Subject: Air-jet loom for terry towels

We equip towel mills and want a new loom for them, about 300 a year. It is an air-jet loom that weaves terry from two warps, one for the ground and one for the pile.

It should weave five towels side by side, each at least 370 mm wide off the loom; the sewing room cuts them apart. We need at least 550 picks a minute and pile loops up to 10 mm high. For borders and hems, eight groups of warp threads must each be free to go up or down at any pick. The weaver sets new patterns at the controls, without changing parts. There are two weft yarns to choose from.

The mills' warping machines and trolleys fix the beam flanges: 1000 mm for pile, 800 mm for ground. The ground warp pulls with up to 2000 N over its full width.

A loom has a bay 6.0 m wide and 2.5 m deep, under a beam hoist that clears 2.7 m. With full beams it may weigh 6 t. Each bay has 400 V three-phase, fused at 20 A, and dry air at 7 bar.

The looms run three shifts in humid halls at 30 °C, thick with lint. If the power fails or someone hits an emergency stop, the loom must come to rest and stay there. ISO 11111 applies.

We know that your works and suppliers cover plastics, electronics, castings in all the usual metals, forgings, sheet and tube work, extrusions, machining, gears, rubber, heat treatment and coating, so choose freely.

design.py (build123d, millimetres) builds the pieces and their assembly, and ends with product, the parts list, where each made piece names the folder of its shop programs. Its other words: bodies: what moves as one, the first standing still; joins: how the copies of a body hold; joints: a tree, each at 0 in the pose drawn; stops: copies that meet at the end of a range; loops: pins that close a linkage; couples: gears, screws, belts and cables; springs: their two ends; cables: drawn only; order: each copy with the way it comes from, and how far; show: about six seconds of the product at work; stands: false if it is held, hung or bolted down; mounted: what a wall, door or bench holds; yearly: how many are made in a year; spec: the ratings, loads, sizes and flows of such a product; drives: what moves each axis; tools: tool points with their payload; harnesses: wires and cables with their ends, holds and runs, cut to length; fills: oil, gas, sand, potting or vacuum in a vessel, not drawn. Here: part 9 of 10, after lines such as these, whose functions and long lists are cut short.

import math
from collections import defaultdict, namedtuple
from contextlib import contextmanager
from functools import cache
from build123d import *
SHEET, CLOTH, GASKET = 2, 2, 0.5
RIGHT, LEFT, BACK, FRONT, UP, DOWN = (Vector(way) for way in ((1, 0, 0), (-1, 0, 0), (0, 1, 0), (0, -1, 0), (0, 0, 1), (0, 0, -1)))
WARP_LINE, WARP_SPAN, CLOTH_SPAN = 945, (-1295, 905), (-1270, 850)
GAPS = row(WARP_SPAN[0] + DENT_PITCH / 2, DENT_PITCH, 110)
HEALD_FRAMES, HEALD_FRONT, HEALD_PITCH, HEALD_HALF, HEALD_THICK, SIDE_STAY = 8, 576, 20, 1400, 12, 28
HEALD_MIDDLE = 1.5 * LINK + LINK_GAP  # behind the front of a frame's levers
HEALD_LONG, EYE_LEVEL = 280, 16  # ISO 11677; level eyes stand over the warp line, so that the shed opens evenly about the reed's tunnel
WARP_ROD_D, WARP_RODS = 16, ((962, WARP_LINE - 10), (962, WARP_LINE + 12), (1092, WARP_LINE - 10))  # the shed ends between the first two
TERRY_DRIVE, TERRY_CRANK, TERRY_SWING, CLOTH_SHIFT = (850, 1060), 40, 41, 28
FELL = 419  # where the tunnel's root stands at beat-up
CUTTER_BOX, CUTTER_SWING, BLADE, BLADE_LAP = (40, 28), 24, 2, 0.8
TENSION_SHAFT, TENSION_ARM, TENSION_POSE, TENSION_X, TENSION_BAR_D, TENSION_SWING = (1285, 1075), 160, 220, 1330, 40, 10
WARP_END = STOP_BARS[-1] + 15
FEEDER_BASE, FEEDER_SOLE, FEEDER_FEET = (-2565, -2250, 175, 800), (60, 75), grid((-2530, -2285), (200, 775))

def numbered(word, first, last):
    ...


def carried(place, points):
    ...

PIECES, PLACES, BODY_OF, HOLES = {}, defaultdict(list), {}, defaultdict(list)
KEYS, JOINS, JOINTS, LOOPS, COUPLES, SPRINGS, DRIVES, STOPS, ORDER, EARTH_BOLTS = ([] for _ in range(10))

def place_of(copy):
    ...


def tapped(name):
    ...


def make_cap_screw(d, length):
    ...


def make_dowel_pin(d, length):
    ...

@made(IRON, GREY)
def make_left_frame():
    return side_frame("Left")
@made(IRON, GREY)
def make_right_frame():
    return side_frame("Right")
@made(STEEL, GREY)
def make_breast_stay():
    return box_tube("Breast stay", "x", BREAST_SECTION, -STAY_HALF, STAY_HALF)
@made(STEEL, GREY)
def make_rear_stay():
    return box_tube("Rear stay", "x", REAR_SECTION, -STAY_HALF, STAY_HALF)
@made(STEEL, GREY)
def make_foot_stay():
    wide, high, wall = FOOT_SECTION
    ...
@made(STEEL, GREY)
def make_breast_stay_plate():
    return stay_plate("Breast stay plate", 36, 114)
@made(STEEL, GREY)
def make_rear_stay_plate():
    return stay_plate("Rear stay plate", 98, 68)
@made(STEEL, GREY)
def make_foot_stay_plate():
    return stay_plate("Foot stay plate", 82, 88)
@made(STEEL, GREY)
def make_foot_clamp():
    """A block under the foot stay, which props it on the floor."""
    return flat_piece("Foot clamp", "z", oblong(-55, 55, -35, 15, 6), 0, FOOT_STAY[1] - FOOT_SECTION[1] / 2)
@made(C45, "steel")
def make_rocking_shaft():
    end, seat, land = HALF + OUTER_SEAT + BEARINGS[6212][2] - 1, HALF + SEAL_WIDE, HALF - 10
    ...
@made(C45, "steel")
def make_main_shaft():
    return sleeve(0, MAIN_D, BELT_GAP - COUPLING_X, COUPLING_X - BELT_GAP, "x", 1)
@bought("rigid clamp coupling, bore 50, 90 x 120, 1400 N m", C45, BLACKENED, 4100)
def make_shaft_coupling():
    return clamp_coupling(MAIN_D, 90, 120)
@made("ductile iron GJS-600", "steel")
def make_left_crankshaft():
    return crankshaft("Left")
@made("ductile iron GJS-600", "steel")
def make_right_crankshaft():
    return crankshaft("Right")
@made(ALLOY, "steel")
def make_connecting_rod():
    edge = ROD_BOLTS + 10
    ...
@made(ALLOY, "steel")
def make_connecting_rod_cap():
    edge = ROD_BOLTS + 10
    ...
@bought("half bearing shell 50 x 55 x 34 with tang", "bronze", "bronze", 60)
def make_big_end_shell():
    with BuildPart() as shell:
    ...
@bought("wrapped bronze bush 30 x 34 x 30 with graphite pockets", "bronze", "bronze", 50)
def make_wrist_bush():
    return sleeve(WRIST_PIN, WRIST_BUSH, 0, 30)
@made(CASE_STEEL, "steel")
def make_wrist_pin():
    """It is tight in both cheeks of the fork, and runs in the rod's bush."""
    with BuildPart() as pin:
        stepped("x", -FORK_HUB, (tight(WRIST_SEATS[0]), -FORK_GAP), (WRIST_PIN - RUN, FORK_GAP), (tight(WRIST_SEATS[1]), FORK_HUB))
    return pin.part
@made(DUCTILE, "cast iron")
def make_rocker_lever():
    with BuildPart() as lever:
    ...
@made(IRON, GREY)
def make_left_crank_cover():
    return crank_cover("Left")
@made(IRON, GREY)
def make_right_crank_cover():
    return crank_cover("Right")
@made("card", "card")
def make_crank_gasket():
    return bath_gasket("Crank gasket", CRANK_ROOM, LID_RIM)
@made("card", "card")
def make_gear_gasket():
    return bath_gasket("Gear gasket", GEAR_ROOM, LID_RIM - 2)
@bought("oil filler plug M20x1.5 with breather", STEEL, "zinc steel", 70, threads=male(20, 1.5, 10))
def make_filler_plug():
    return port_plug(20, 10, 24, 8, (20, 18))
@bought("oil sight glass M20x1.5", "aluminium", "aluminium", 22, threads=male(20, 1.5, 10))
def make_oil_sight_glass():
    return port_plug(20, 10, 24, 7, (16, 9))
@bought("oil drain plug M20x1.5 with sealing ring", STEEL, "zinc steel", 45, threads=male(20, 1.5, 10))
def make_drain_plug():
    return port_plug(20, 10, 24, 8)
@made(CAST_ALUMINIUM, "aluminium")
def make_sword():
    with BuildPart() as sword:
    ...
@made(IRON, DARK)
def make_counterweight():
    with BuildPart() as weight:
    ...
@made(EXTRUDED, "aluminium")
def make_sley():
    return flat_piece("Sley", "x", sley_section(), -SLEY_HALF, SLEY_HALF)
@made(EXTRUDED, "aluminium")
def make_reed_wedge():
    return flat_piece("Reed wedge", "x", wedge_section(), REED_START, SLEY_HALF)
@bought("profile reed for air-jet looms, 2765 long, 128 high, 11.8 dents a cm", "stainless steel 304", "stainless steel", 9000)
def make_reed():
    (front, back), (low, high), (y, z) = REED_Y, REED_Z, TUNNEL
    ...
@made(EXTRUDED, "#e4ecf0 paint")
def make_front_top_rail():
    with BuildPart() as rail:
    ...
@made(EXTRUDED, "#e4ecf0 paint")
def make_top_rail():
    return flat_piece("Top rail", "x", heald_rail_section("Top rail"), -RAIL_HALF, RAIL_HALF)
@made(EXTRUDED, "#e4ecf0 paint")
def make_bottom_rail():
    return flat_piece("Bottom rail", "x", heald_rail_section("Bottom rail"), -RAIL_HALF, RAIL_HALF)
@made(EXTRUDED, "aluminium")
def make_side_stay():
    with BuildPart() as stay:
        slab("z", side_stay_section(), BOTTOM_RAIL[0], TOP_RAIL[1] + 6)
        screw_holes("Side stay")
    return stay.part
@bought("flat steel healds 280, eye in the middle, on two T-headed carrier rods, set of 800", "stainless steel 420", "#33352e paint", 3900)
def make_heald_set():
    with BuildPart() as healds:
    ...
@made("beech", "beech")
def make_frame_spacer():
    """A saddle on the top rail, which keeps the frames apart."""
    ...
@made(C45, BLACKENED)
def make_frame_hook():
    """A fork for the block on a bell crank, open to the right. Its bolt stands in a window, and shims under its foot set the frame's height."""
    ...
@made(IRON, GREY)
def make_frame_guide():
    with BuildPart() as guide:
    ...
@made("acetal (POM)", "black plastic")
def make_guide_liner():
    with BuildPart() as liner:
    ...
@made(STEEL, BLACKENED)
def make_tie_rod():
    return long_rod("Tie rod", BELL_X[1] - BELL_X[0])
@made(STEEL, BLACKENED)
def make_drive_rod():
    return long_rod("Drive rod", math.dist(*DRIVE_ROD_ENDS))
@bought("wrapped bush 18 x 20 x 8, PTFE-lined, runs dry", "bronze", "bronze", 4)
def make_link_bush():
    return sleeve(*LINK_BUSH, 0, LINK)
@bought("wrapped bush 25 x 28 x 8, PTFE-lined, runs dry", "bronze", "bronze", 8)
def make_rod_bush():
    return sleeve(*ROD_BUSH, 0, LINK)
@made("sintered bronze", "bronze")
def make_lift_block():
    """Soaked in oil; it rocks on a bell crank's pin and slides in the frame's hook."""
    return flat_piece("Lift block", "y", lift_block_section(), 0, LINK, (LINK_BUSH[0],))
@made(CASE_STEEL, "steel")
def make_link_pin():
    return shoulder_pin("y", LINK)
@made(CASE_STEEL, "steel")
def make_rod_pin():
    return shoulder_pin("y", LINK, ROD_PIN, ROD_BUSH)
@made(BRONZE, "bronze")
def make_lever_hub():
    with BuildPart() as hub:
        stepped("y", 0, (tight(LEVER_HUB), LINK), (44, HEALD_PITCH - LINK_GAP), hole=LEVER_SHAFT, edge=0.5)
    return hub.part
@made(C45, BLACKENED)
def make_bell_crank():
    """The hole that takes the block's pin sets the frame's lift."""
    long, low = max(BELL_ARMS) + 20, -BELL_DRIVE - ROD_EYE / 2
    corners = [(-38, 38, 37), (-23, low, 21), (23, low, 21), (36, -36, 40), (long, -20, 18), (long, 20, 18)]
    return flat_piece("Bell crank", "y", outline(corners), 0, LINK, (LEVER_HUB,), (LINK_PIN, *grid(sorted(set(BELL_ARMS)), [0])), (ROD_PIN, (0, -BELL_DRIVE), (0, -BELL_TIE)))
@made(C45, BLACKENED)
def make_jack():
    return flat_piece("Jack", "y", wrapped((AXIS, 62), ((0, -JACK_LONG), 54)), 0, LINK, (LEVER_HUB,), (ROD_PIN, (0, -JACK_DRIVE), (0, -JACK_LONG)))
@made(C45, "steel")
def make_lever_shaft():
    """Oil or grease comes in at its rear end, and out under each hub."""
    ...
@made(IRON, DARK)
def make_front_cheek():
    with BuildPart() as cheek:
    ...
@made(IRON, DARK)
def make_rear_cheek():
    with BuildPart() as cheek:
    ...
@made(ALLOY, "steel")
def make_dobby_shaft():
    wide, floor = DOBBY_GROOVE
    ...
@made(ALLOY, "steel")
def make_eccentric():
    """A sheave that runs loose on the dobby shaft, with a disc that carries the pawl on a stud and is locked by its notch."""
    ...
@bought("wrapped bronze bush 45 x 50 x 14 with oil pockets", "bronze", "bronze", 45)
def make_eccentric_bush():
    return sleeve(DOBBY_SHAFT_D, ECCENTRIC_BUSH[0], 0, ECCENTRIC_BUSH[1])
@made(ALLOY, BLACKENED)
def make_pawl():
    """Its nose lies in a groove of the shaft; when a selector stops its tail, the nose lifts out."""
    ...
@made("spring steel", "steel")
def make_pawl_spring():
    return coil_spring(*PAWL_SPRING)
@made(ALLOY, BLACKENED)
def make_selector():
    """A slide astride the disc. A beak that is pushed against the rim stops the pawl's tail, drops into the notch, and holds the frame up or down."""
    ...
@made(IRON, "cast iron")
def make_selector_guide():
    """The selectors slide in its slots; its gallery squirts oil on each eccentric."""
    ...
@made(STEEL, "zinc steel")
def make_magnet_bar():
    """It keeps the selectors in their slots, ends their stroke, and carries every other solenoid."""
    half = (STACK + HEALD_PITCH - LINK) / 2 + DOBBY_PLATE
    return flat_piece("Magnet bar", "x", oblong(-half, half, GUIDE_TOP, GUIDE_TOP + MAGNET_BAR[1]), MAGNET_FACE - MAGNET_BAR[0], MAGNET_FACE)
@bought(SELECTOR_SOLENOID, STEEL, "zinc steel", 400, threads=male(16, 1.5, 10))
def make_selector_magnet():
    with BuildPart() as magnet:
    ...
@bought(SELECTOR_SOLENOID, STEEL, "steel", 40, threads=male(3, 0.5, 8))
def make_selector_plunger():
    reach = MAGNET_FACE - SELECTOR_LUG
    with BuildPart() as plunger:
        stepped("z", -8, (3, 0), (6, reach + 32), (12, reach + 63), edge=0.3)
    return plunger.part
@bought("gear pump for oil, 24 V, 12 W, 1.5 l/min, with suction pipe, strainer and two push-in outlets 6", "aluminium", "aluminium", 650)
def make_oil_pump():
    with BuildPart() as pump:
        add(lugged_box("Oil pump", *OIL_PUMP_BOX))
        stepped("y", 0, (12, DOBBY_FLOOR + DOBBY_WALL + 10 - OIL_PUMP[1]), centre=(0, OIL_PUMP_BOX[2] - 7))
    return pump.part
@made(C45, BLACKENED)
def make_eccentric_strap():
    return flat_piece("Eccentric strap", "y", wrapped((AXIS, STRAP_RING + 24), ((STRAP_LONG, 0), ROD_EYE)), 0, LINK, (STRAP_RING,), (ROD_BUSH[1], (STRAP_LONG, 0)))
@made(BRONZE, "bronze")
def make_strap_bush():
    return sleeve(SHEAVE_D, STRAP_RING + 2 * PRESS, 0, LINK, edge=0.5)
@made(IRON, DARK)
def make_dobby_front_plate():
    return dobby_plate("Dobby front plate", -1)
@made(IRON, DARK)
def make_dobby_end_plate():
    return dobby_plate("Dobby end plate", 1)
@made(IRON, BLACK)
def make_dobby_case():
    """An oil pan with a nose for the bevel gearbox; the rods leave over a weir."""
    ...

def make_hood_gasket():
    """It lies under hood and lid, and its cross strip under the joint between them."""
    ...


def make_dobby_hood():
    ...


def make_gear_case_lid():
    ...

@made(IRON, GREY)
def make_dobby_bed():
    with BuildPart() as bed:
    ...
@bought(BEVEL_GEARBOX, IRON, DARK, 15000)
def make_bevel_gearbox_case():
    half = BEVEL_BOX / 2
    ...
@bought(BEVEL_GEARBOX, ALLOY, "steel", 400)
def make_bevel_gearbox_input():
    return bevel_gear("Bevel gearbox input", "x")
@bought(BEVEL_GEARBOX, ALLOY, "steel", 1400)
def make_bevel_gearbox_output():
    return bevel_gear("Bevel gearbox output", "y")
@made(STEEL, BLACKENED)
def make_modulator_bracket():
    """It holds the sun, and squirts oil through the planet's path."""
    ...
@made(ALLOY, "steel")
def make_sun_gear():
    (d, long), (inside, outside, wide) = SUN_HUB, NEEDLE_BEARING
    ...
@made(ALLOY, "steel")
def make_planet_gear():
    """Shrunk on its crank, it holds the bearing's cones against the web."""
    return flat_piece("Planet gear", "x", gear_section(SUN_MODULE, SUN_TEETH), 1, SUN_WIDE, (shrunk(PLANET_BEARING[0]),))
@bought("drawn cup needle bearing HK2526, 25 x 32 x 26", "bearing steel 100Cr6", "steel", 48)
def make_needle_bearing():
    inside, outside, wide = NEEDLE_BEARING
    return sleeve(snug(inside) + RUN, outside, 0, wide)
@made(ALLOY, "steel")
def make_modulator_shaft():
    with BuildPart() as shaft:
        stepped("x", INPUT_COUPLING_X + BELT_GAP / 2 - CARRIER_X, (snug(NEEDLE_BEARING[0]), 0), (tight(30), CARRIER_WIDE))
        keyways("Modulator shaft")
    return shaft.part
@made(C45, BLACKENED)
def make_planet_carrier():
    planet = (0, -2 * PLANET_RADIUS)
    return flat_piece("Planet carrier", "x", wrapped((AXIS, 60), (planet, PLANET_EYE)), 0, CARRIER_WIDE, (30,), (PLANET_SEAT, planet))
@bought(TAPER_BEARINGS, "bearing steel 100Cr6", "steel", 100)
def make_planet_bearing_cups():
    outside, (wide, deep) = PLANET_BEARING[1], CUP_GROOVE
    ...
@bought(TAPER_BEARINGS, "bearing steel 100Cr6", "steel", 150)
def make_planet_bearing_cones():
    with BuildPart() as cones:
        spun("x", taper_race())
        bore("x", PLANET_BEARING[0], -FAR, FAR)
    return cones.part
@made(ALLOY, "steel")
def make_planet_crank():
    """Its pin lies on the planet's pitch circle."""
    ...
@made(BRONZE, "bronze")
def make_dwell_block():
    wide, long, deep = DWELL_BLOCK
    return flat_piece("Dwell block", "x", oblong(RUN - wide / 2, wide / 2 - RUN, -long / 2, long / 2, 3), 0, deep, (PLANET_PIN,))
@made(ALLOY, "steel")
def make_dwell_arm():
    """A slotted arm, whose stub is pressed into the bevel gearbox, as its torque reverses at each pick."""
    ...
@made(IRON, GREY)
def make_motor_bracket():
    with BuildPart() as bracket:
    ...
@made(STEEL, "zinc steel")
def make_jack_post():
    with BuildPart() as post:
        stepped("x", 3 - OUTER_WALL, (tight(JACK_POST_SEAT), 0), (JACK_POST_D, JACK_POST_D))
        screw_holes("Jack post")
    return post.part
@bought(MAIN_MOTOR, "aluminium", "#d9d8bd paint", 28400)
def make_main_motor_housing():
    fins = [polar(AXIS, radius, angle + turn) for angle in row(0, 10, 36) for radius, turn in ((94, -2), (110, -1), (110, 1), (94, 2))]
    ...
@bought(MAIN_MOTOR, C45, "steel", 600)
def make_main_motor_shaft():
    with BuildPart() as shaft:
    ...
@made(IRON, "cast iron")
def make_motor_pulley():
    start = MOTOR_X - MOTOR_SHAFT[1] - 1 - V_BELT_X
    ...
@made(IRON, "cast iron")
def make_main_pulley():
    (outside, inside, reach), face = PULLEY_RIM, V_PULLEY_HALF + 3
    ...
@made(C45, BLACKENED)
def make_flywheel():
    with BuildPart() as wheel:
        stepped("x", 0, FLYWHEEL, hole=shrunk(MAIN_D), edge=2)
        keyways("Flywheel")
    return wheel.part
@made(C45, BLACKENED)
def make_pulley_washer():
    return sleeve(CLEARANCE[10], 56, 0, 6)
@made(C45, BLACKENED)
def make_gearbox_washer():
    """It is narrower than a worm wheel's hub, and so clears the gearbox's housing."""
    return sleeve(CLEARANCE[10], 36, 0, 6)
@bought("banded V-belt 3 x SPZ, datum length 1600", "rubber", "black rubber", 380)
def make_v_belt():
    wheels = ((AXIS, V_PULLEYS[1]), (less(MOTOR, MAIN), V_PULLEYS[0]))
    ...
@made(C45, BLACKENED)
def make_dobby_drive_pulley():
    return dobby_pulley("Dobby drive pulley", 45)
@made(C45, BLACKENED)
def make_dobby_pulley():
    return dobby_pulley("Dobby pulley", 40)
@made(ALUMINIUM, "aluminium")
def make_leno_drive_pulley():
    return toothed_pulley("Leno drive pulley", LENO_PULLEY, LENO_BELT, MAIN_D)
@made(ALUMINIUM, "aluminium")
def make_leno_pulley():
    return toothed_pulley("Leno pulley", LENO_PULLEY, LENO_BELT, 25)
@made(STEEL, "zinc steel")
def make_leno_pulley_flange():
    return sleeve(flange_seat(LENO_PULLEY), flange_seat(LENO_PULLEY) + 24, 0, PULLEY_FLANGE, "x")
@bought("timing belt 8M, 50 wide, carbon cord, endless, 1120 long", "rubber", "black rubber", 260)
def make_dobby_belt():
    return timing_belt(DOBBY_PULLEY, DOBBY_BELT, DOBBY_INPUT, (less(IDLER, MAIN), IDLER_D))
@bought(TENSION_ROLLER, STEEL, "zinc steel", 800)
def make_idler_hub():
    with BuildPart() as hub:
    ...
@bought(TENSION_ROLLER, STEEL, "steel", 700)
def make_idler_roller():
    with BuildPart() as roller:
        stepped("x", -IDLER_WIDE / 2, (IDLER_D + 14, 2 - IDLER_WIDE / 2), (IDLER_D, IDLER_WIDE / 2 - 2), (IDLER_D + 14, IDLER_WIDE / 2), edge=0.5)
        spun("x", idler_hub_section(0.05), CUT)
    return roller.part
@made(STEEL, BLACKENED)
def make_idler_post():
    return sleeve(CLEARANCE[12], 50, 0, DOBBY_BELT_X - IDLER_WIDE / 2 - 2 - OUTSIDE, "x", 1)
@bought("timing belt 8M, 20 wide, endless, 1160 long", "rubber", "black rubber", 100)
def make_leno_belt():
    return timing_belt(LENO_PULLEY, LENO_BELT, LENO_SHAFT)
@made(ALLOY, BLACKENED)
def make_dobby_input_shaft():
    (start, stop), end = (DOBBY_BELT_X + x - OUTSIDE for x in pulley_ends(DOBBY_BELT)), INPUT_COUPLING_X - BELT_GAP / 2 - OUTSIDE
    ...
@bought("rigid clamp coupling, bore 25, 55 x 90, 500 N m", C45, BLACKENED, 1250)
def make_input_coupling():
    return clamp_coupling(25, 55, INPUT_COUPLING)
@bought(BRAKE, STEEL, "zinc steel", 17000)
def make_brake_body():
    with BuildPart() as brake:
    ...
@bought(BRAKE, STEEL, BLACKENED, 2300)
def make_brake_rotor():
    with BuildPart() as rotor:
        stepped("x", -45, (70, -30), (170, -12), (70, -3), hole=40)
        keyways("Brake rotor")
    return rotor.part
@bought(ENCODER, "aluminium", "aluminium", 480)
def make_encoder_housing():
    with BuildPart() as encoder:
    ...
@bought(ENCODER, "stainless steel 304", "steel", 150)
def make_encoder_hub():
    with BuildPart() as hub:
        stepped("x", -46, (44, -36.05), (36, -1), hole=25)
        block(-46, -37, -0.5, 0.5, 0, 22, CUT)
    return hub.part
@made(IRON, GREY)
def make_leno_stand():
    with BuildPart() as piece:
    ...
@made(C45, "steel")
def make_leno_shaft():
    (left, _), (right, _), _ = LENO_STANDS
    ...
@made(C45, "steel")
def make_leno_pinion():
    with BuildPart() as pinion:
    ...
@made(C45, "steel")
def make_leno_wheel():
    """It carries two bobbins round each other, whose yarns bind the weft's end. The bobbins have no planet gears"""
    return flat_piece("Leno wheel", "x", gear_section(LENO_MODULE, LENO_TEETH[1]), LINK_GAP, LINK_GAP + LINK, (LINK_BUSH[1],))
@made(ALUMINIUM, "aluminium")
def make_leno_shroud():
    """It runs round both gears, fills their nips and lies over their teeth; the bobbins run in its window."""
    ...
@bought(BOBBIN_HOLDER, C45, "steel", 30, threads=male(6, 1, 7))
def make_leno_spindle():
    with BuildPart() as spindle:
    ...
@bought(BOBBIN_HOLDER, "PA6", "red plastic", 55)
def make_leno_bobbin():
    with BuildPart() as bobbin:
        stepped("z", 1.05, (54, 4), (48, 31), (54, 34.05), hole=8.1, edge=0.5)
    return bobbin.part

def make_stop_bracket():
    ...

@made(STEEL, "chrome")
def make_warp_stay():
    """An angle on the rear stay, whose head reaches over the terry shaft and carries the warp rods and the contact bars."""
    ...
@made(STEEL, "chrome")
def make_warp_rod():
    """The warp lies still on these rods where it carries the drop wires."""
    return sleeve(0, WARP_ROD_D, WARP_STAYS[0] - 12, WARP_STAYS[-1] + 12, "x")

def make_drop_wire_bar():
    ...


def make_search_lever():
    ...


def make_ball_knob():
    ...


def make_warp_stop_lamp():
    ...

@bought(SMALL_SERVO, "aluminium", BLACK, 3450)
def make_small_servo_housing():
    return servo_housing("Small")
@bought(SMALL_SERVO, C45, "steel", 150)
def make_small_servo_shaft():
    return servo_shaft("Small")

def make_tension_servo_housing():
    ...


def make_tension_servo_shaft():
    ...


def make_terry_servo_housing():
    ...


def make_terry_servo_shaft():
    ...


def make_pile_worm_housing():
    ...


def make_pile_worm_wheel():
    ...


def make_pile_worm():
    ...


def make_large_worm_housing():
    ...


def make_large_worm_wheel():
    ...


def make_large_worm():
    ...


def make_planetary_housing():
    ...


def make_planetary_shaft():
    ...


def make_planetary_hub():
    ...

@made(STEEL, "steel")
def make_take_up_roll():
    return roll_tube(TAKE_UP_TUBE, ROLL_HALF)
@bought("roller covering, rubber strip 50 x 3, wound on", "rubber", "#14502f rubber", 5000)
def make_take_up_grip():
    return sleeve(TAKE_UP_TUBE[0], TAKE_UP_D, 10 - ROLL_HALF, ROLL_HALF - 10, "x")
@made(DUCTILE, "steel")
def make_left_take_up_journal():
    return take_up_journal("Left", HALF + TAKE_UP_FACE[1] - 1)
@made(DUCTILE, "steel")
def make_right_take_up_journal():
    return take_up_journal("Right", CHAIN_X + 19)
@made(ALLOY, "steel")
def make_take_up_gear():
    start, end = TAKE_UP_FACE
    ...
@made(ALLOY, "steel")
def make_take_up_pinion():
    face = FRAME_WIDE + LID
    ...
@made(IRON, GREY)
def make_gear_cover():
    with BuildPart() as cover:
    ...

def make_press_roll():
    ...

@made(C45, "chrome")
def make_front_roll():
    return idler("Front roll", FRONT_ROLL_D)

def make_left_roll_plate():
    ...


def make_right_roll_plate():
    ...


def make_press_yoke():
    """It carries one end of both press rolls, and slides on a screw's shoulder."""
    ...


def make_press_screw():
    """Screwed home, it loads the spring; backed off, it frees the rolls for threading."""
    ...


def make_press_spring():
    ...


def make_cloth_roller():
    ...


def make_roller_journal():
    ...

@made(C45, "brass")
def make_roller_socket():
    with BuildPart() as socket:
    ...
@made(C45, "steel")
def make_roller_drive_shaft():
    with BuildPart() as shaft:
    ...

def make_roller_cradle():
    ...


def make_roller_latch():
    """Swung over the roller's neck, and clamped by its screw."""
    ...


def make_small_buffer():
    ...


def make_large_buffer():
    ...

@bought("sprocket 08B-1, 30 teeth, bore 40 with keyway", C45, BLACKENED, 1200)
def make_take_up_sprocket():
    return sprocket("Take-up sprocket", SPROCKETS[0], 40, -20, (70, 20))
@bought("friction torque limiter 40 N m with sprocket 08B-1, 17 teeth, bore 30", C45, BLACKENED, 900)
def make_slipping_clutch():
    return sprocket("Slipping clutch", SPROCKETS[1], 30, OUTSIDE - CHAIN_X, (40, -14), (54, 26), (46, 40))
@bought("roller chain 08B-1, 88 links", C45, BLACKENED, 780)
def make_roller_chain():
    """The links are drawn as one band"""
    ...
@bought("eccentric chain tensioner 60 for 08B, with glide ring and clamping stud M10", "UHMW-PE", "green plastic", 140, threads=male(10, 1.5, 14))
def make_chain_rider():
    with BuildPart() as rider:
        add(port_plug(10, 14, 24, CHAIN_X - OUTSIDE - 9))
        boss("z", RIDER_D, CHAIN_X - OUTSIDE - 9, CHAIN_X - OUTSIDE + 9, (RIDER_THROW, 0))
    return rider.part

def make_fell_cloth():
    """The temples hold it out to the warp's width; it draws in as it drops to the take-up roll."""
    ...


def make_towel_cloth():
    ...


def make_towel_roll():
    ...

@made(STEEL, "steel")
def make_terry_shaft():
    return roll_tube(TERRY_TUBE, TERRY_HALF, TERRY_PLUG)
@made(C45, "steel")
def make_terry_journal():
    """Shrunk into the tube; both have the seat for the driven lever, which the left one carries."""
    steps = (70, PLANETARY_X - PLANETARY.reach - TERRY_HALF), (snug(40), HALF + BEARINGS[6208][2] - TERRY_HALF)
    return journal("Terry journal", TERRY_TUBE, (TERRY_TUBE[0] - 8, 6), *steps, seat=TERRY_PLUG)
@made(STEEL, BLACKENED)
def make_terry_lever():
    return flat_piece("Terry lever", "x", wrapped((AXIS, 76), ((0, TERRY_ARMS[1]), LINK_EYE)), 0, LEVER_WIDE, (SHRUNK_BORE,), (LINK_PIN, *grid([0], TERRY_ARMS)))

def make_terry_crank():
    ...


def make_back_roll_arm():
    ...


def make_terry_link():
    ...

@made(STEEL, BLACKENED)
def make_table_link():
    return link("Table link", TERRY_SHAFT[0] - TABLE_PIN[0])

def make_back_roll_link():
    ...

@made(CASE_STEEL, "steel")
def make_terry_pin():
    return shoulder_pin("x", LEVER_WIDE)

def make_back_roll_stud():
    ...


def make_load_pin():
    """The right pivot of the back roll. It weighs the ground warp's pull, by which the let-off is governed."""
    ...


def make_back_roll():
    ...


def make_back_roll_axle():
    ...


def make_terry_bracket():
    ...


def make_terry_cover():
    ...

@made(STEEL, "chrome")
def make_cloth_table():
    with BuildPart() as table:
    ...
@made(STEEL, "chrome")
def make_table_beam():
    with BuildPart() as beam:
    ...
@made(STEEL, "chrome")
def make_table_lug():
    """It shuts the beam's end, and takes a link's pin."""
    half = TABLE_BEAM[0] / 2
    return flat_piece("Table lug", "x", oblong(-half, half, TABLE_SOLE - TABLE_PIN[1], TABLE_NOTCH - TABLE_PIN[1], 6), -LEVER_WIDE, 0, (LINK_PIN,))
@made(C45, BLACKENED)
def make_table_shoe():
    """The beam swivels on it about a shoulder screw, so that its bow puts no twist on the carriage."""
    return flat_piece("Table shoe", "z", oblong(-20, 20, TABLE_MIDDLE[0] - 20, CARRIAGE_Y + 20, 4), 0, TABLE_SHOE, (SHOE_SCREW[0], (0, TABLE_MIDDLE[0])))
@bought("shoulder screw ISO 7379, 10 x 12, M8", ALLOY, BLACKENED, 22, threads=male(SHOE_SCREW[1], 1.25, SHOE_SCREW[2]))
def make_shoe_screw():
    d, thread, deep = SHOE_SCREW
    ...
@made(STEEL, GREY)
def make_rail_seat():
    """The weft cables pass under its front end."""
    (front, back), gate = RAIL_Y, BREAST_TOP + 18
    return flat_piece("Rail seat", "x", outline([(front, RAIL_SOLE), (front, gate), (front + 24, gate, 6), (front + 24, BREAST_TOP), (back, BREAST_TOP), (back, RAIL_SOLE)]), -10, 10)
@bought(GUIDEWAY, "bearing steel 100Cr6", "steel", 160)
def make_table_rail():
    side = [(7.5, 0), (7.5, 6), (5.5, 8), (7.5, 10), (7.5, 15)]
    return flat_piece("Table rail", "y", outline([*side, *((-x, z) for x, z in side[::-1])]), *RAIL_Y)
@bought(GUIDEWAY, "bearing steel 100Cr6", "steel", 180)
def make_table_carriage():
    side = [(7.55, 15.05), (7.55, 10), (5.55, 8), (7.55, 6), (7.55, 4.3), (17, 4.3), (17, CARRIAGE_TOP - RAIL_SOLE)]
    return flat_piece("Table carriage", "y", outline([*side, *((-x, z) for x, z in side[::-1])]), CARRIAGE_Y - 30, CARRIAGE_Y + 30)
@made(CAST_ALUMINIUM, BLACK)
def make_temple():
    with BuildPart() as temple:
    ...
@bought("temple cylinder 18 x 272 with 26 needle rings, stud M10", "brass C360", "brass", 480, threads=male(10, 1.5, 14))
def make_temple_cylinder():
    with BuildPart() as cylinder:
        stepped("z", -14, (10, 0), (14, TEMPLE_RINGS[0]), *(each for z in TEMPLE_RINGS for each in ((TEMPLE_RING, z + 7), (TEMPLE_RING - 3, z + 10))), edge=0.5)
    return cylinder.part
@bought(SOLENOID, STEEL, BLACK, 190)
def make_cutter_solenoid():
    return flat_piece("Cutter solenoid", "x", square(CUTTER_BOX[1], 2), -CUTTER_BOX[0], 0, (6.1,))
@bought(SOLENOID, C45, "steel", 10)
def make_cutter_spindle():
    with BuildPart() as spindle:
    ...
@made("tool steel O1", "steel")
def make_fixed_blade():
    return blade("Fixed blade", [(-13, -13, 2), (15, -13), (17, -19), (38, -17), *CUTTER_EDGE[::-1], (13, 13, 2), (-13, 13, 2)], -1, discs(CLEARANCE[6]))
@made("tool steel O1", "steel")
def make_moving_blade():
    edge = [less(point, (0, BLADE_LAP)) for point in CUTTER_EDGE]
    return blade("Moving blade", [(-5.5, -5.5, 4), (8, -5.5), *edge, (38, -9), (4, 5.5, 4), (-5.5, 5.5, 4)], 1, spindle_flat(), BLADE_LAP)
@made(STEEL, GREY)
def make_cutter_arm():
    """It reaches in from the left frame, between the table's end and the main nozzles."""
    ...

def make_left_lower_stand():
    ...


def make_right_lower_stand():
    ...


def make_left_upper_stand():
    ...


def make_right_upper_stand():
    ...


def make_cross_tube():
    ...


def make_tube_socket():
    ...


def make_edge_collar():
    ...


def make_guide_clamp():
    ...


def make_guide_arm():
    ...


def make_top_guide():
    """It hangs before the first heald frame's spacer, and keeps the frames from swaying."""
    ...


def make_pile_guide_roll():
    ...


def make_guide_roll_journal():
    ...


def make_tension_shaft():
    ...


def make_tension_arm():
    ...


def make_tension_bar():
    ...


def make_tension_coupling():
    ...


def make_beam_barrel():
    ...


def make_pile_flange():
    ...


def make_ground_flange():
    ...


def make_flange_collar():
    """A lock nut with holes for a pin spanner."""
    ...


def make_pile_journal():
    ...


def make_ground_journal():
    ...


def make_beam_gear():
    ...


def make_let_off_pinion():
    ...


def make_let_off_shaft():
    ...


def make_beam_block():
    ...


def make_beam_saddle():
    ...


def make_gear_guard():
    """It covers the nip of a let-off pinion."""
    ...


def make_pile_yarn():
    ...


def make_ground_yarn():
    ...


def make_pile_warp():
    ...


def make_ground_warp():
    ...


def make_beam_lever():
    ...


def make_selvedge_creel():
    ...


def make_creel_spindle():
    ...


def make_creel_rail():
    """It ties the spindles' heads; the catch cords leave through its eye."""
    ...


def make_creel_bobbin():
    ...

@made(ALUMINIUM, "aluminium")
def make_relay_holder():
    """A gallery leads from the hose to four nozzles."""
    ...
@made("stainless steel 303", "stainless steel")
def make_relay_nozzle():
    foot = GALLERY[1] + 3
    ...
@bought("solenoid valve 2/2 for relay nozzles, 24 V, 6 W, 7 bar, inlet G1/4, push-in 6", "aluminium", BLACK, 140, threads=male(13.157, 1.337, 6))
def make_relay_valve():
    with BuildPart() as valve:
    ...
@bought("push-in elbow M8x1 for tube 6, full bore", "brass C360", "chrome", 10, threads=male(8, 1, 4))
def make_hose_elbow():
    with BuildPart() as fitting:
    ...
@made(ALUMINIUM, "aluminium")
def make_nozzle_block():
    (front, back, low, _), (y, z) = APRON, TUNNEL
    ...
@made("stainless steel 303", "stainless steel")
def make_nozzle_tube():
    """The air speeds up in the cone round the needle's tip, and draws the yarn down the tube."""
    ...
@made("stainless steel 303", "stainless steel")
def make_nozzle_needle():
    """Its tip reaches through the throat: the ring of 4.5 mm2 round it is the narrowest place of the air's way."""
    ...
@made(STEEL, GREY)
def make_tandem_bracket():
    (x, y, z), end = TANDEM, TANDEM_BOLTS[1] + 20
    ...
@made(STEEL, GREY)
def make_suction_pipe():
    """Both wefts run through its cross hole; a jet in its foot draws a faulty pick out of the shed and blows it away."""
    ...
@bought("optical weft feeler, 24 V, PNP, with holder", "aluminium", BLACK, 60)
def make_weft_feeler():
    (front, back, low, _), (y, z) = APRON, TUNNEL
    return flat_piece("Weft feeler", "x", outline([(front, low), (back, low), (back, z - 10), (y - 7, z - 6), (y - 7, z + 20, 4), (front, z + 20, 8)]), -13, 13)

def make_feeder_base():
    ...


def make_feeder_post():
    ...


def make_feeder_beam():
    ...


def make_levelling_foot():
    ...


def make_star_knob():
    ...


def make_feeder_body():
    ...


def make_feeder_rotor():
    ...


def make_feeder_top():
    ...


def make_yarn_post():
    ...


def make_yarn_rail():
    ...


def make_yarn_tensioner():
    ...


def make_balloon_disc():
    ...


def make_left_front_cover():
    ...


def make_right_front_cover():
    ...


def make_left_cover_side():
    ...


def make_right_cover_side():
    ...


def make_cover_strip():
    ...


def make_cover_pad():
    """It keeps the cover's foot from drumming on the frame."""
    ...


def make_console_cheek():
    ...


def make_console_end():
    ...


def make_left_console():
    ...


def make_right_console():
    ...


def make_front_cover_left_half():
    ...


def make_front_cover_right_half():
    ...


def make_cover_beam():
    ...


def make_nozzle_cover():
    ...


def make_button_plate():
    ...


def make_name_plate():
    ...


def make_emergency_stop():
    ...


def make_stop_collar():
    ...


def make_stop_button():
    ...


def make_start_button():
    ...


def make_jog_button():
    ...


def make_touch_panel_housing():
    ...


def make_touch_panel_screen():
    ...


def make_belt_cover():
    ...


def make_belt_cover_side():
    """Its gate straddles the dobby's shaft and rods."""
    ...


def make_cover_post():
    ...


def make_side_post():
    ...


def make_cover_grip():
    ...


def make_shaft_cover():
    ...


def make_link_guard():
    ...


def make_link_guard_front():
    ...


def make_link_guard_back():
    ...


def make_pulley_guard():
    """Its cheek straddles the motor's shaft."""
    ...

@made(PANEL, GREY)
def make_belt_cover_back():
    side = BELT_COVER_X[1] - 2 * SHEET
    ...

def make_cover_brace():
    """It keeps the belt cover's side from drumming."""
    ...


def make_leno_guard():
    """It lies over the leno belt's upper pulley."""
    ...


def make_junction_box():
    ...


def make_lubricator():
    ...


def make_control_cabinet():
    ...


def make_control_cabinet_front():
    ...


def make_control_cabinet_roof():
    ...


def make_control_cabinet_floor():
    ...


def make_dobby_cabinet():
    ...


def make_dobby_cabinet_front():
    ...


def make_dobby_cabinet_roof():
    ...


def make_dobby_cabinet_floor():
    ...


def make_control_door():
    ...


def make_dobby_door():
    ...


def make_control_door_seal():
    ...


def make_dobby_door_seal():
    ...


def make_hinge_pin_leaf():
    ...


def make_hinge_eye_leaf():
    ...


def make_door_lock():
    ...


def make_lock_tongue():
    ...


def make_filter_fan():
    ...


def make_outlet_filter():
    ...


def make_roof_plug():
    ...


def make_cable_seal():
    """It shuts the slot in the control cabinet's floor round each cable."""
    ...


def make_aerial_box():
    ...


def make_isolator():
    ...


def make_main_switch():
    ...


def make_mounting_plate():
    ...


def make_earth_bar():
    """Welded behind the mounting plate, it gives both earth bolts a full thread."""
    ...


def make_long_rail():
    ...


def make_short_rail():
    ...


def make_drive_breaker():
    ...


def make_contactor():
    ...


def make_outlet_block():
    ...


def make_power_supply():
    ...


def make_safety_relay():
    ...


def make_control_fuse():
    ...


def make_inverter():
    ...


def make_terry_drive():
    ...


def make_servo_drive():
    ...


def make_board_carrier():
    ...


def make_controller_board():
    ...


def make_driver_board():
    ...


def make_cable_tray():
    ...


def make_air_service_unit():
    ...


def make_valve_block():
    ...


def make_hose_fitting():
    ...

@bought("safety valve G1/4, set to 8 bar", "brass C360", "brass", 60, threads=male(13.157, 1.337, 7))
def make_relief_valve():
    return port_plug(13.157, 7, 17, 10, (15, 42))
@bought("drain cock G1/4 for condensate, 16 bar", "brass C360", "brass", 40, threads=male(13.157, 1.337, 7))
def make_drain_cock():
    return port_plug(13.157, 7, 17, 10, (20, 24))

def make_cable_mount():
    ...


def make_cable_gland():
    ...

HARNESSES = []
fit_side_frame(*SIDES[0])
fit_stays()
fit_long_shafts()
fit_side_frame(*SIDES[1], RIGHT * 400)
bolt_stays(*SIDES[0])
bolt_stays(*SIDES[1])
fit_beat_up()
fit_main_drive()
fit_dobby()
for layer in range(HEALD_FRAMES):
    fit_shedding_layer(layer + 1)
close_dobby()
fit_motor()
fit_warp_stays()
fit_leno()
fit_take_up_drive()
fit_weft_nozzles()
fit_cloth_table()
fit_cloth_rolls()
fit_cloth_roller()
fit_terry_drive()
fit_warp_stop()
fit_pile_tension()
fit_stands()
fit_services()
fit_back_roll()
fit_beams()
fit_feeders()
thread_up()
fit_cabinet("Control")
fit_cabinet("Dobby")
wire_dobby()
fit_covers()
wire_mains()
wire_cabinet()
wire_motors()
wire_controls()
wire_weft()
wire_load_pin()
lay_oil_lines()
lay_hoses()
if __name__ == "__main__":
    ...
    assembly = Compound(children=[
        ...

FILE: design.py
        *[place * make_left_roll_plate() for place in PLACES["Left roll plate"]],  # Left roll plate
        *[place * make_right_roll_plate() for place in PLACES["Right roll plate"]],  # Right roll plate
        *[place * make_press_roll() for place in PLACES["Press roll"]],  # Press roll
        *[place * make_press_yoke() for place in PLACES["Press yoke"]],  # Press yoke
        *[place * make_press_spring() for place in PLACES["Press spring"]],  # Press spring
        *[place * make_press_screw() for place in PLACES["Press screw"]],  # Press screw
        *[place * make_roller_cradle() for place in PLACES["Roller cradle"]],  # Roller cradle
        *[place * make_small_buffer() for place in PLACES["Small buffer"]],  # Small buffer
        *[place * make_large_buffer() for place in PLACES["Large buffer"]],  # Large buffer
        *[place * make_cloth_roller() for place in PLACES["Cloth roller"]],  # Cloth roller
        *[place * make_roller_journal() for place in PLACES["Roller journal"]],  # Roller journal
        *[place * make_roller_latch() for place in PLACES["Roller latch"]],  # Roller latch
        *[place * make_terry_bracket() for place in PLACES["Terry bracket"]],  # Terry bracket
        *[place * make_planetary_housing() for place in PLACES["Planetary housing"]],  # Planetary housing
        *[place * make_planetary_shaft() for place in PLACES["Planetary shaft"]],  # Planetary shaft
        *[place * make_planetary_hub() for place in PLACES["Planetary hub"]],  # Planetary hub
        *[place * make_terry_servo_housing() for place in PLACES["Terry servo housing"]],  # Terry servo housing
        *[place * make_terry_servo_shaft() for place in PLACES["Terry servo shaft"]],  # Terry servo shaft
        *[place * make_terry_crank() for place in PLACES["Terry crank"]],  # Terry crank
        *[place * make_terry_link() for place in PLACES["Terry link"]],  # Terry link
        *[place * make_terry_cover() for place in PLACES["Terry cover"]],  # Terry cover
        *[place * make_drop_wire_bar() for place in PLACES["Drop wire bar"]],  # Drop wire bar
        *[place * make_stop_bracket() for place in PLACES["Stop bracket"]],  # Stop bracket
        *[place * make_search_lever() for place in PLACES["Search lever"]],  # Search lever
        *[place * make_ball_knob() for place in PLACES["Ball knob"]],  # Ball knob
        *[place * make_warp_stop_lamp() for place in PLACES["Warp stop lamp"]],  # Warp stop lamp
        *[place * make_left_lower_stand() for place in PLACES["Left lower stand"]],  # Left lower stand
        *[place * make_tension_servo_housing() for place in PLACES["Tension servo housing"]],  # Tension servo housing
        *[place * make_tension_servo_shaft() for place in PLACES["Tension servo shaft"]],  # Tension servo shaft
        *[place * make_tension_shaft() for place in PLACES["Tension shaft"]],  # Tension shaft
        *[place * make_tension_bar() for place in PLACES["Tension bar"]],  # Tension bar
        *[place * make_tension_arm() for place in PLACES["Tension arm"]],  # Tension arm
        *[place * make_tension_coupling() for place in PLACES["Tension coupling"]],  # Tension coupling
        *[place * make_pile_guide_roll() for place in PLACES["Pile guide roll"]],  # Pile guide roll
        *[place * make_guide_roll_journal() for place in PLACES["Guide roll journal"]],  # Guide roll journal
        *[place * make_right_lower_stand() for place in PLACES["Right lower stand"]],  # Right lower stand
        *[place * make_cross_tube() for place in PLACES["Cross tube"]],  # Cross tube
        *[place * make_guide_clamp() for place in PLACES["Guide clamp"]],  # Guide clamp
        *[place * make_edge_collar() for place in PLACES["Edge collar"]],  # Edge collar
        *[place * make_tube_socket() for place in PLACES["Tube socket"]],  # Tube socket
        *[place * make_guide_arm() for place in PLACES["Guide arm"]],  # Guide arm
        *[place * make_top_guide() for place in PLACES["Top guide"]],  # Top guide
        *[place * make_left_upper_stand() for place in PLACES["Left upper stand"]],  # Left upper stand
        *[place * make_right_upper_stand() for place in PLACES["Right upper stand"]],  # Right upper stand
        *[place * make_beam_lever() for place in PLACES["Beam lever"]],  # Beam lever
        *[place * make_selvedge_creel() for place in PLACES["Selvedge creel"]],  # Selvedge creel
        *[place * make_creel_spindle() for place in PLACES["Creel spindle"]],  # Creel spindle
        *[place * make_cap_screw(6, 16) for place in PLACES["Cap screw M6x16"]],  # Cap screw M6x16
        *[place * make_creel_bobbin() for place in PLACES["Creel bobbin"]],  # Creel bobbin
        *[place * make_creel_rail() for place in PLACES["Creel rail"]],  # Creel rail
        *[place * make_cable_tray() for place in PLACES["Cable tray"]],  # Cable tray
        *[place * make_air_service_unit() for place in PLACES["Air service unit"]],  # Air service unit
        *[place * make_valve_block() for place in PLACES["Valve block"]],  # Valve block
        *[place * make_hose_fitting() for place in PLACES["Hose fitting"]],  # Hose fitting
        *[place * make_back_roll_axle() for place in PLACES["Back roll axle"]],  # Back roll axle
        *[place * make_back_roll() for place in PLACES["Back roll"]],  # Back roll
        *[place * make_back_roll_arm() for place in PLACES["Back roll arm"]],  # Back roll arm
        *[place * make_back_roll_stud() for place in PLACES["Back roll stud"]],  # Back roll stud
        *[place * make_back_roll_link() for place in PLACES["Back roll link"]],  # Back roll link
        *[place * make_load_pin() for place in PLACES["Load pin"]],  # Load pin
        *[place * make_beam_saddle() for place in PLACES["Beam saddle"]],  # Beam saddle
        *[place * make_let_off_shaft() for place in PLACES["Let-off shaft"]],  # Let-off shaft
        *[place * make_large_worm_wheel() for place in PLACES["Large worm wheel"]],  # Large worm wheel
        *[place * make_large_worm_housing() for place in PLACES["Large worm housing"]],  # Large worm housing
        *[place * make_large_worm() for place in PLACES["Large worm"]],  # Large worm
        *[place * make_cap_screw(8, 130) for place in PLACES["Cap screw M8x130"]],  # Cap screw M8x130
        *[place * make_let_off_pinion() for place in PLACES["Let-off pinion"]],  # Let-off pinion
        *[place * make_gear_guard() for place in PLACES["Gear guard"]],  # Gear guard
        *[place * make_beam_barrel() for place in PLACES["Beam barrel"]],  # Beam barrel
        *[place * make_ground_journal() for place in PLACES["Ground journal"]],  # Ground journal
        *[place * make_dowel_pin(20, 200) for place in PLACES["Dowel pin 20x200"]],  # Dowel pin 20x200
        *[place * make_ground_flange() for place in PLACES["Ground flange"]],  # Ground flange
        *[place * make_flange_collar() for place in PLACES["Flange collar"]],  # Flange collar
        *[place * make_beam_gear() for place in PLACES["Beam gear"]],  # Beam gear
        *[place * make_beam_block() for place in PLACES["Beam block"]],  # Beam block
        *[place * make_pile_worm_wheel() for place in PLACES["Pile worm wheel"]],  # Pile worm wheel
        *[place * make_pile_worm_housing() for place in PLACES["Pile worm housing"]],  # Pile worm housing
        *[place * make_pile_worm() for place in PLACES["Pile worm"]],  # Pile worm
        *[place * make_pile_journal() for place in PLACES["Pile journal"]],  # Pile journal
        *[place * make_pile_flange() for place in PLACES["Pile flange"]],  # Pile flange
        *[place * make_feeder_base() for place in PLACES["Feeder base"]],  # Feeder base
        *[place * make_feeder_post() for place in PLACES["Feeder post"]],  # Feeder post
        *[place * make_feeder_beam() for place in PLACES["Feeder beam"]],  # Feeder beam
        *[place * make_levelling_foot() for place in PLACES["Levelling foot"]],  # Levelling foot
        *[place * make_feeder_body() for place in PLACES["Feeder body"]],  # Feeder body
        *[place * make_feeder_rotor() for place in PLACES["Feeder rotor"]],  # Feeder rotor
        *[place * make_feeder_top() for place in PLACES["Feeder top"]],  # Feeder top
        *[place * make_star_knob() for place in PLACES["Star knob"]],  # Star knob
        *[place * make_yarn_post() for place in PLACES["Yarn post"]],  # Yarn post
        *[place * make_yarn_rail() for place in PLACES["Yarn rail"]],  # Yarn rail
        *[place * make_yarn_tensioner() for place in PLACES["Yarn tensioner"]],  # Yarn tensioner
        *[place * make_balloon_disc() for place in PLACES["Balloon disc"]],  # Balloon disc
        *[place * make_ground_yarn() for place in PLACES["Ground yarn"]],  # Ground yarn
        *[place * make_ground_warp() for place in PLACES["Ground warp"]],  # Ground warp
        *[place * make_pile_yarn() for place in PLACES["Pile yarn"]],  # Pile yarn
        *[place * make_pile_warp() for place in PLACES["Pile warp"]],  # Pile warp
        *[place * make_fell_cloth() for place in PLACES["Fell cloth"]],  # Fell cloth
        *[place * make_towel_cloth() for place in PLACES["Towel cloth"]],  # Towel cloth
        *[place * make_towel_roll() for place in PLACES["Towel roll"]],  # Towel roll
        *[place * make_control_cabinet() for place in PLACES["Control cabinet"]],  # Control cabinet
        *[place * make_control_cabinet_floor() for place in PLACES["Control cabinet floor"]],  # Control cabinet floor
        *[place * make_mounting_plate() for place in PLACES["Mounting plate"]],  # Mounting plate
        *[place * make_earth_bar() for place in PLACES["Earth bar"]],  # Earth bar
        *[place * make_cable_seal() for place in PLACES["Cable seal"]],  # Cable seal
        *[place * make_filter_fan() for place in PLACES["Filter fan"]],  # Filter fan
        *[place * make_outlet_filter() for place in PLACES["Outlet filter"]],  # Outlet filter
        *[place * make_stop_collar() for place in PLACES["Stop collar"]],  # Stop collar
        *[place * make_emergency_stop() for place in PLACES["Emergency stop"]],  # Emergency stop
        *[place * make_long_rail() for place in PLACES["Long rail"]],  # Long rail
        *[place * make_drive_breaker() for place in PLACES["Drive breaker"]],  # Drive breaker
        *[place * make_contactor() for place in PLACES["Contactor"]],  # Contactor
        *[place * make_outlet_block() for place in PLACES["Outlet block"]],  # Outlet block
        *[place * make_power_supply() for place in PLACES["Power supply"]],  # Power supply
        *[place * make_safety_relay() for place in PLACES["Safety relay"]],  # Safety relay
        *[place * make_control_fuse() for place in PLACES["Control fuse"]],  # Control fuse
        *[place * make_board_carrier() for place in PLACES["Board carrier"]],  # Board carrier
        *[place * make_controller_board() for place in PLACES["Controller board"]],  # Controller board
        *[place * make_inverter() for place in PLACES["Inverter"]],  # Inverter
        *[place * make_terry_drive() for place in PLACES["Terry drive"]],  # Terry drive
        *[place * make_servo_drive() for place in PLACES["Servo drive"]],  # Servo drive
        *[place * make_isolator() for place in PLACES["Isolator"]],  # Isolator
        *[place * make_main_switch() for place in PLACES["Main switch"]],  # Main switch
        *[place * make_control_cabinet_front() for place in PLACES["Control cabinet front"]],  # Control cabinet front
        *[place * make_control_door() for place in PLACES["Control door"]],  # Control door
        *[place * make_control_door_seal() for place in PLACES["Control door seal"]],  # Control door seal
        *[place * make_door_lock() for place in PLACES["Door lock"]],  # Door lock
        *[place * make_hinge_pin_leaf() for place in PLACES["Hinge pin leaf"]],  # Hinge pin leaf
        *[place * make_hinge_eye_leaf() for place in PLACES["Hinge eye leaf"]],  # Hinge eye leaf
        *[place * make_lock_tongue() for place in PLACES["Lock tongue"]],  # Lock tongue
        *[place * make_control_cabinet_roof() for place in PLACES["Control cabinet roof"]],  # Control cabinet roof
        *[place * make_aerial_box() for place in PLACES["Aerial box"]],  # Aerial box
        *[place * make_dobby_cabinet() for place in PLACES["Dobby cabinet"]],  # Dobby cabinet
        *[place * make_dobby_cabinet_floor() for place in PLACES["Dobby cabinet floor"]],  # Dobby cabinet floor
        *[place * make_short_rail() for place in PLACES["Short rail"]],  # Short rail
        *[place * make_driver_board() for place in PLACES["Driver board"]],  # Driver board
        *[place * make_dobby_cabinet_front() for place in PLACES["Dobby cabinet front"]],  # Dobby cabinet front
        *[place * make_dobby_door() for place in PLACES["Dobby door"]],  # Dobby door
        *[place * make_dobby_door_seal() for place in PLACES["Dobby door seal"]],  # Dobby door seal
        *[place * make_dobby_cabinet_roof() for place in PLACES["Dobby cabinet roof"]],  # Dobby cabinet roof
        *[place * make_roof_plug() for place in PLACES["Roof plug"]],  # Roof plug
        *[place * make_cable_gland() for place in PLACES["Cable gland"]],  # Cable gland
        *[place * make_leno_guard() for place in PLACES["Leno guard"]],  # Leno guard
        *[place * make_hood_gasket() for place in PLACES["Hood gasket"]],  # Hood gasket
        *[place * make_dobby_hood() for place in PLACES["Dobby hood"]],  # Dobby hood
        *[place * make_gear_case_lid() for place in PLACES["Gear case lid"]],  # Gear case lid
        *[place * make_pulley_guard() for place in PLACES["Pulley guard"]],  # Pulley guard
        *[place * make_junction_box() for place in PLACES["Junction box"]],  # Junction box
        *[place * make_side_post() for place in PLACES["Side post"]],  # Side post
        *[place * make_cover_post() for place in PLACES["Cover post"]],  # Cover post
        *[place * make_belt_cover_side() for place in PLACES["Belt cover side"]],  # Belt cover side
        *[place * make_cover_brace() for place in PLACES["Cover brace"]],  # Cover brace
        *[place * make_belt_cover() for place in PLACES["Belt cover"]],  # Belt cover

        *[place * make_shaft_cover() for place in PLACES["Shaft cover"]],  # Shaft cover
        *[place * make_link_guard_front() for place in PLACES["Link guard front"]],  # Link guard front
        *[place * make_link_guard_back() for place in PLACES["Link guard back"]],  # Link guard back
        *[place * make_link_guard() for place in PLACES["Link guard"]],  # Link guard
        *[place * make_cover_grip() for place in PLACES["Cover grip"]],  # Cover grip
        *[place * make_left_front_cover() for place in PLACES["Left front cover"]],  # Left front cover
        *[place * make_cover_strip() for place in PLACES["Cover strip"]],  # Cover strip
        *[place * make_left_cover_side() for place in PLACES["Left cover side"]],  # Left cover side
        *[place * make_right_front_cover() for place in PLACES["Right front cover"]],  # Right front cover
        *[place * make_right_cover_side() for place in PLACES["Right cover side"]],  # Right cover side
        *[place * make_console_cheek() for place in PLACES["Console cheek"]],  # Console cheek
        *[place * make_start_button() for place in PLACES["Start button"]],  # Start button
        *[place * make_cover_pad() for place in PLACES["Cover pad"]],  # Cover pad
        *[place * make_lubricator() for place in PLACES["Lubricator"]],  # Lubricator
        *[place * make_left_console() for place in PLACES["Left console"]],  # Left console
        *[place * make_console_end() for place in PLACES["Console end"]],  # Console end
        *[place * make_button_plate() for place in PLACES["Button plate"]],  # Button plate
        *[place * make_jog_button() for place in PLACES["Jog button"]],  # Jog button
        *[place * make_stop_button() for place in PLACES["Stop button"]],  # Stop button
        *[place * make_nozzle_cover() for place in PLACES["Nozzle cover"]],  # Nozzle cover
        *[place * make_touch_panel_housing() for place in PLACES["Touch panel housing"]],  # Touch panel housing
        *[place * make_touch_panel_screen() for place in PLACES["Touch panel screen"]],  # Touch panel screen
        *[place * make_right_console() for place in PLACES["Right console"]],  # Right console
        *[place * make_name_plate() for place in PLACES["Name plate"]],  # Name plate
        *[place * make_front_cover_left_half() for place in PLACES["Front cover left half"]],  # Front cover left half
        *[place * make_front_cover_right_half() for place in PLACES["Front cover right half"]],  # Front cover right half
        *[place * make_cover_beam() for place in PLACES["Cover beam"]],  # Cover beam
        *[place * make_cable_mount() for place in PLACES["Cable mount"]],  # Cable mount
    ])

# ================================================================ The product
def half_pick(number):
    """Half a turn of the main shaft. The table stands forward for two loose picks, and comes back for the firm one while the pile warp slackens."""
    loose = number % 6 in (2, 3, 4, 5)
    rolls = {"take-up roll": -2, "press roll 1": 5.5, "press roll 2": 5.5, "front roll 1": 7.3, "front roll 2": 7.3, "ground beam": 0.6, "back roll": 3.3, "pile beam": -2.5,
             "pile guide roll": 22, "feeder 1": 270, "feeder 2": 270, "main shaft": 180}
    moves = {"terry crank": (TERRY_SWING - 2) * loose, "tension bar": -TENSION_SWING * (number % 6 == 1), **dict.fromkeys(numbered("cutter ", 1, 2), -CUTTER_SWING * (number % 2))}
    return {"move": {**{name: turn * number for name, turn in rolls.items()}, **moves}, "seconds": 0.5, "steady": True}


def warp_threads():
    """Bundles of the shed, from the drop wires between the warp rods and through their heald frames to the fell."""
    for number, x in enumerate(GAPS[::2]):
        frame = number % HEALD_FRAMES
        rods = [["frame", (x, y, WARP_LINE), tuple(FRONT)] for y in (WARP_END, WARP_RODS[0][0])]
        eye = [f"heald frame {frame + 1}", (x, HEALD_FRONT + frame * HEALD_PITCH + HEALD_MIDDLE, WARP_LINE + EYE_LEVEL), tuple(FRONT)]
        yield {"d": 1.5, "finish": "#efe9d6 fabric", "through": [*rods, eye, ["cloth table", (x, FELL, WARP_LINE - CLOTH / 2), tuple(FRONT)]]}


def air_flow(elbow, nozzle, mouth, clear):
    """From a hose's elbow to the mouth of a nozzle."""
    (inlet,), (outlet,) = carried(place_of(f"Hose elbow-{elbow}"), [(12, 0, 10)]), carried(place_of(nozzle), [mouth])
    return {"of": "air", "bar": 5, "in": tuple(inlet), "out": tuple(outlet), "bore": clear}


product = {
    "name": "Terry towel air-jet loom",
    "yearly": 300,

    "pieces": {name: {**entry, "threads": entry.get("threads", []) + tapped(name)} if "bought" in entry and tapped(name) else entry for name, entry in PIECES.items()},
    "bodies": {body: [copy for copy, its in BODY_OF.items() if its == body] for body in dict.fromkeys(BODY_OF.values())},
    "joins": JOINS,
    "joints": JOINTS,
    "loops": LOOPS,
    "couples": COUPLES,
    "springs": SPRINGS,
    "stops": STOPS,
    "drives": DRIVES,
    # Mill supply 3 x 400 V, 17 A: main switch, breaker C20, two contactors that the safety relay drops, fused outlets; from these
    #   inverter - main motor 8.2 A, with its thermistor relay in the safety chain; servo drives - terry 7 A, tension 4 A, take-up, ground and pile let-off 2 A each,
    #   by hybrid cables that also carry encoder and brake; two weft feeders 0.6 A each ("Motor cables")
    # Power supply 24 V, 20 A, from the breaker: by a fuse of 2 A the safety relay with three emergency stops, and the cabinet's fan; the controller, and from this
    #   brake 3.5 A through two contacts of the safety relay, so that any emergency stop lets its springs apply it ("Brake feed");
    #   encoder, right buttons, grease pump 0.75 A, the dobby cabinet's fan 0.25 A, drop wires and their lamp, both driver boards 2.5 A each, 5 A at most ("Control cables"), radio, bus of the drives
    #   weft driver - six relay valves, four nozzle valves, suction valve, two cutters, two feelers ("Weft cables"), left buttons, touch panel, bus of the feeders
    #   dobby driver - sixteen selector coils, pulsed with 0.6 A, oil pump 0.5 A ("Dobby magnets"), load pin ("Warp tension")
    # Mill air 7 bar: service unit - breast stay, with safety valve and drain - relay valves - relay nozzles; service unit - valve block - main and tandem nozzles, suction jet
    "harnesses": HARNESSES,
    "cables": list(warp_threads()),
    "order": ORDER,
    "stands": False,
    "mounted": ["Left frame-1", "Right frame-1", "Dobby bed-1", "Control cabinet-1", "Dobby cabinet-1", *numbered("Levelling foot-", 1, len(FEEDER_FEET))],
    "show": [half_pick(number) for number in range(1, 13)],
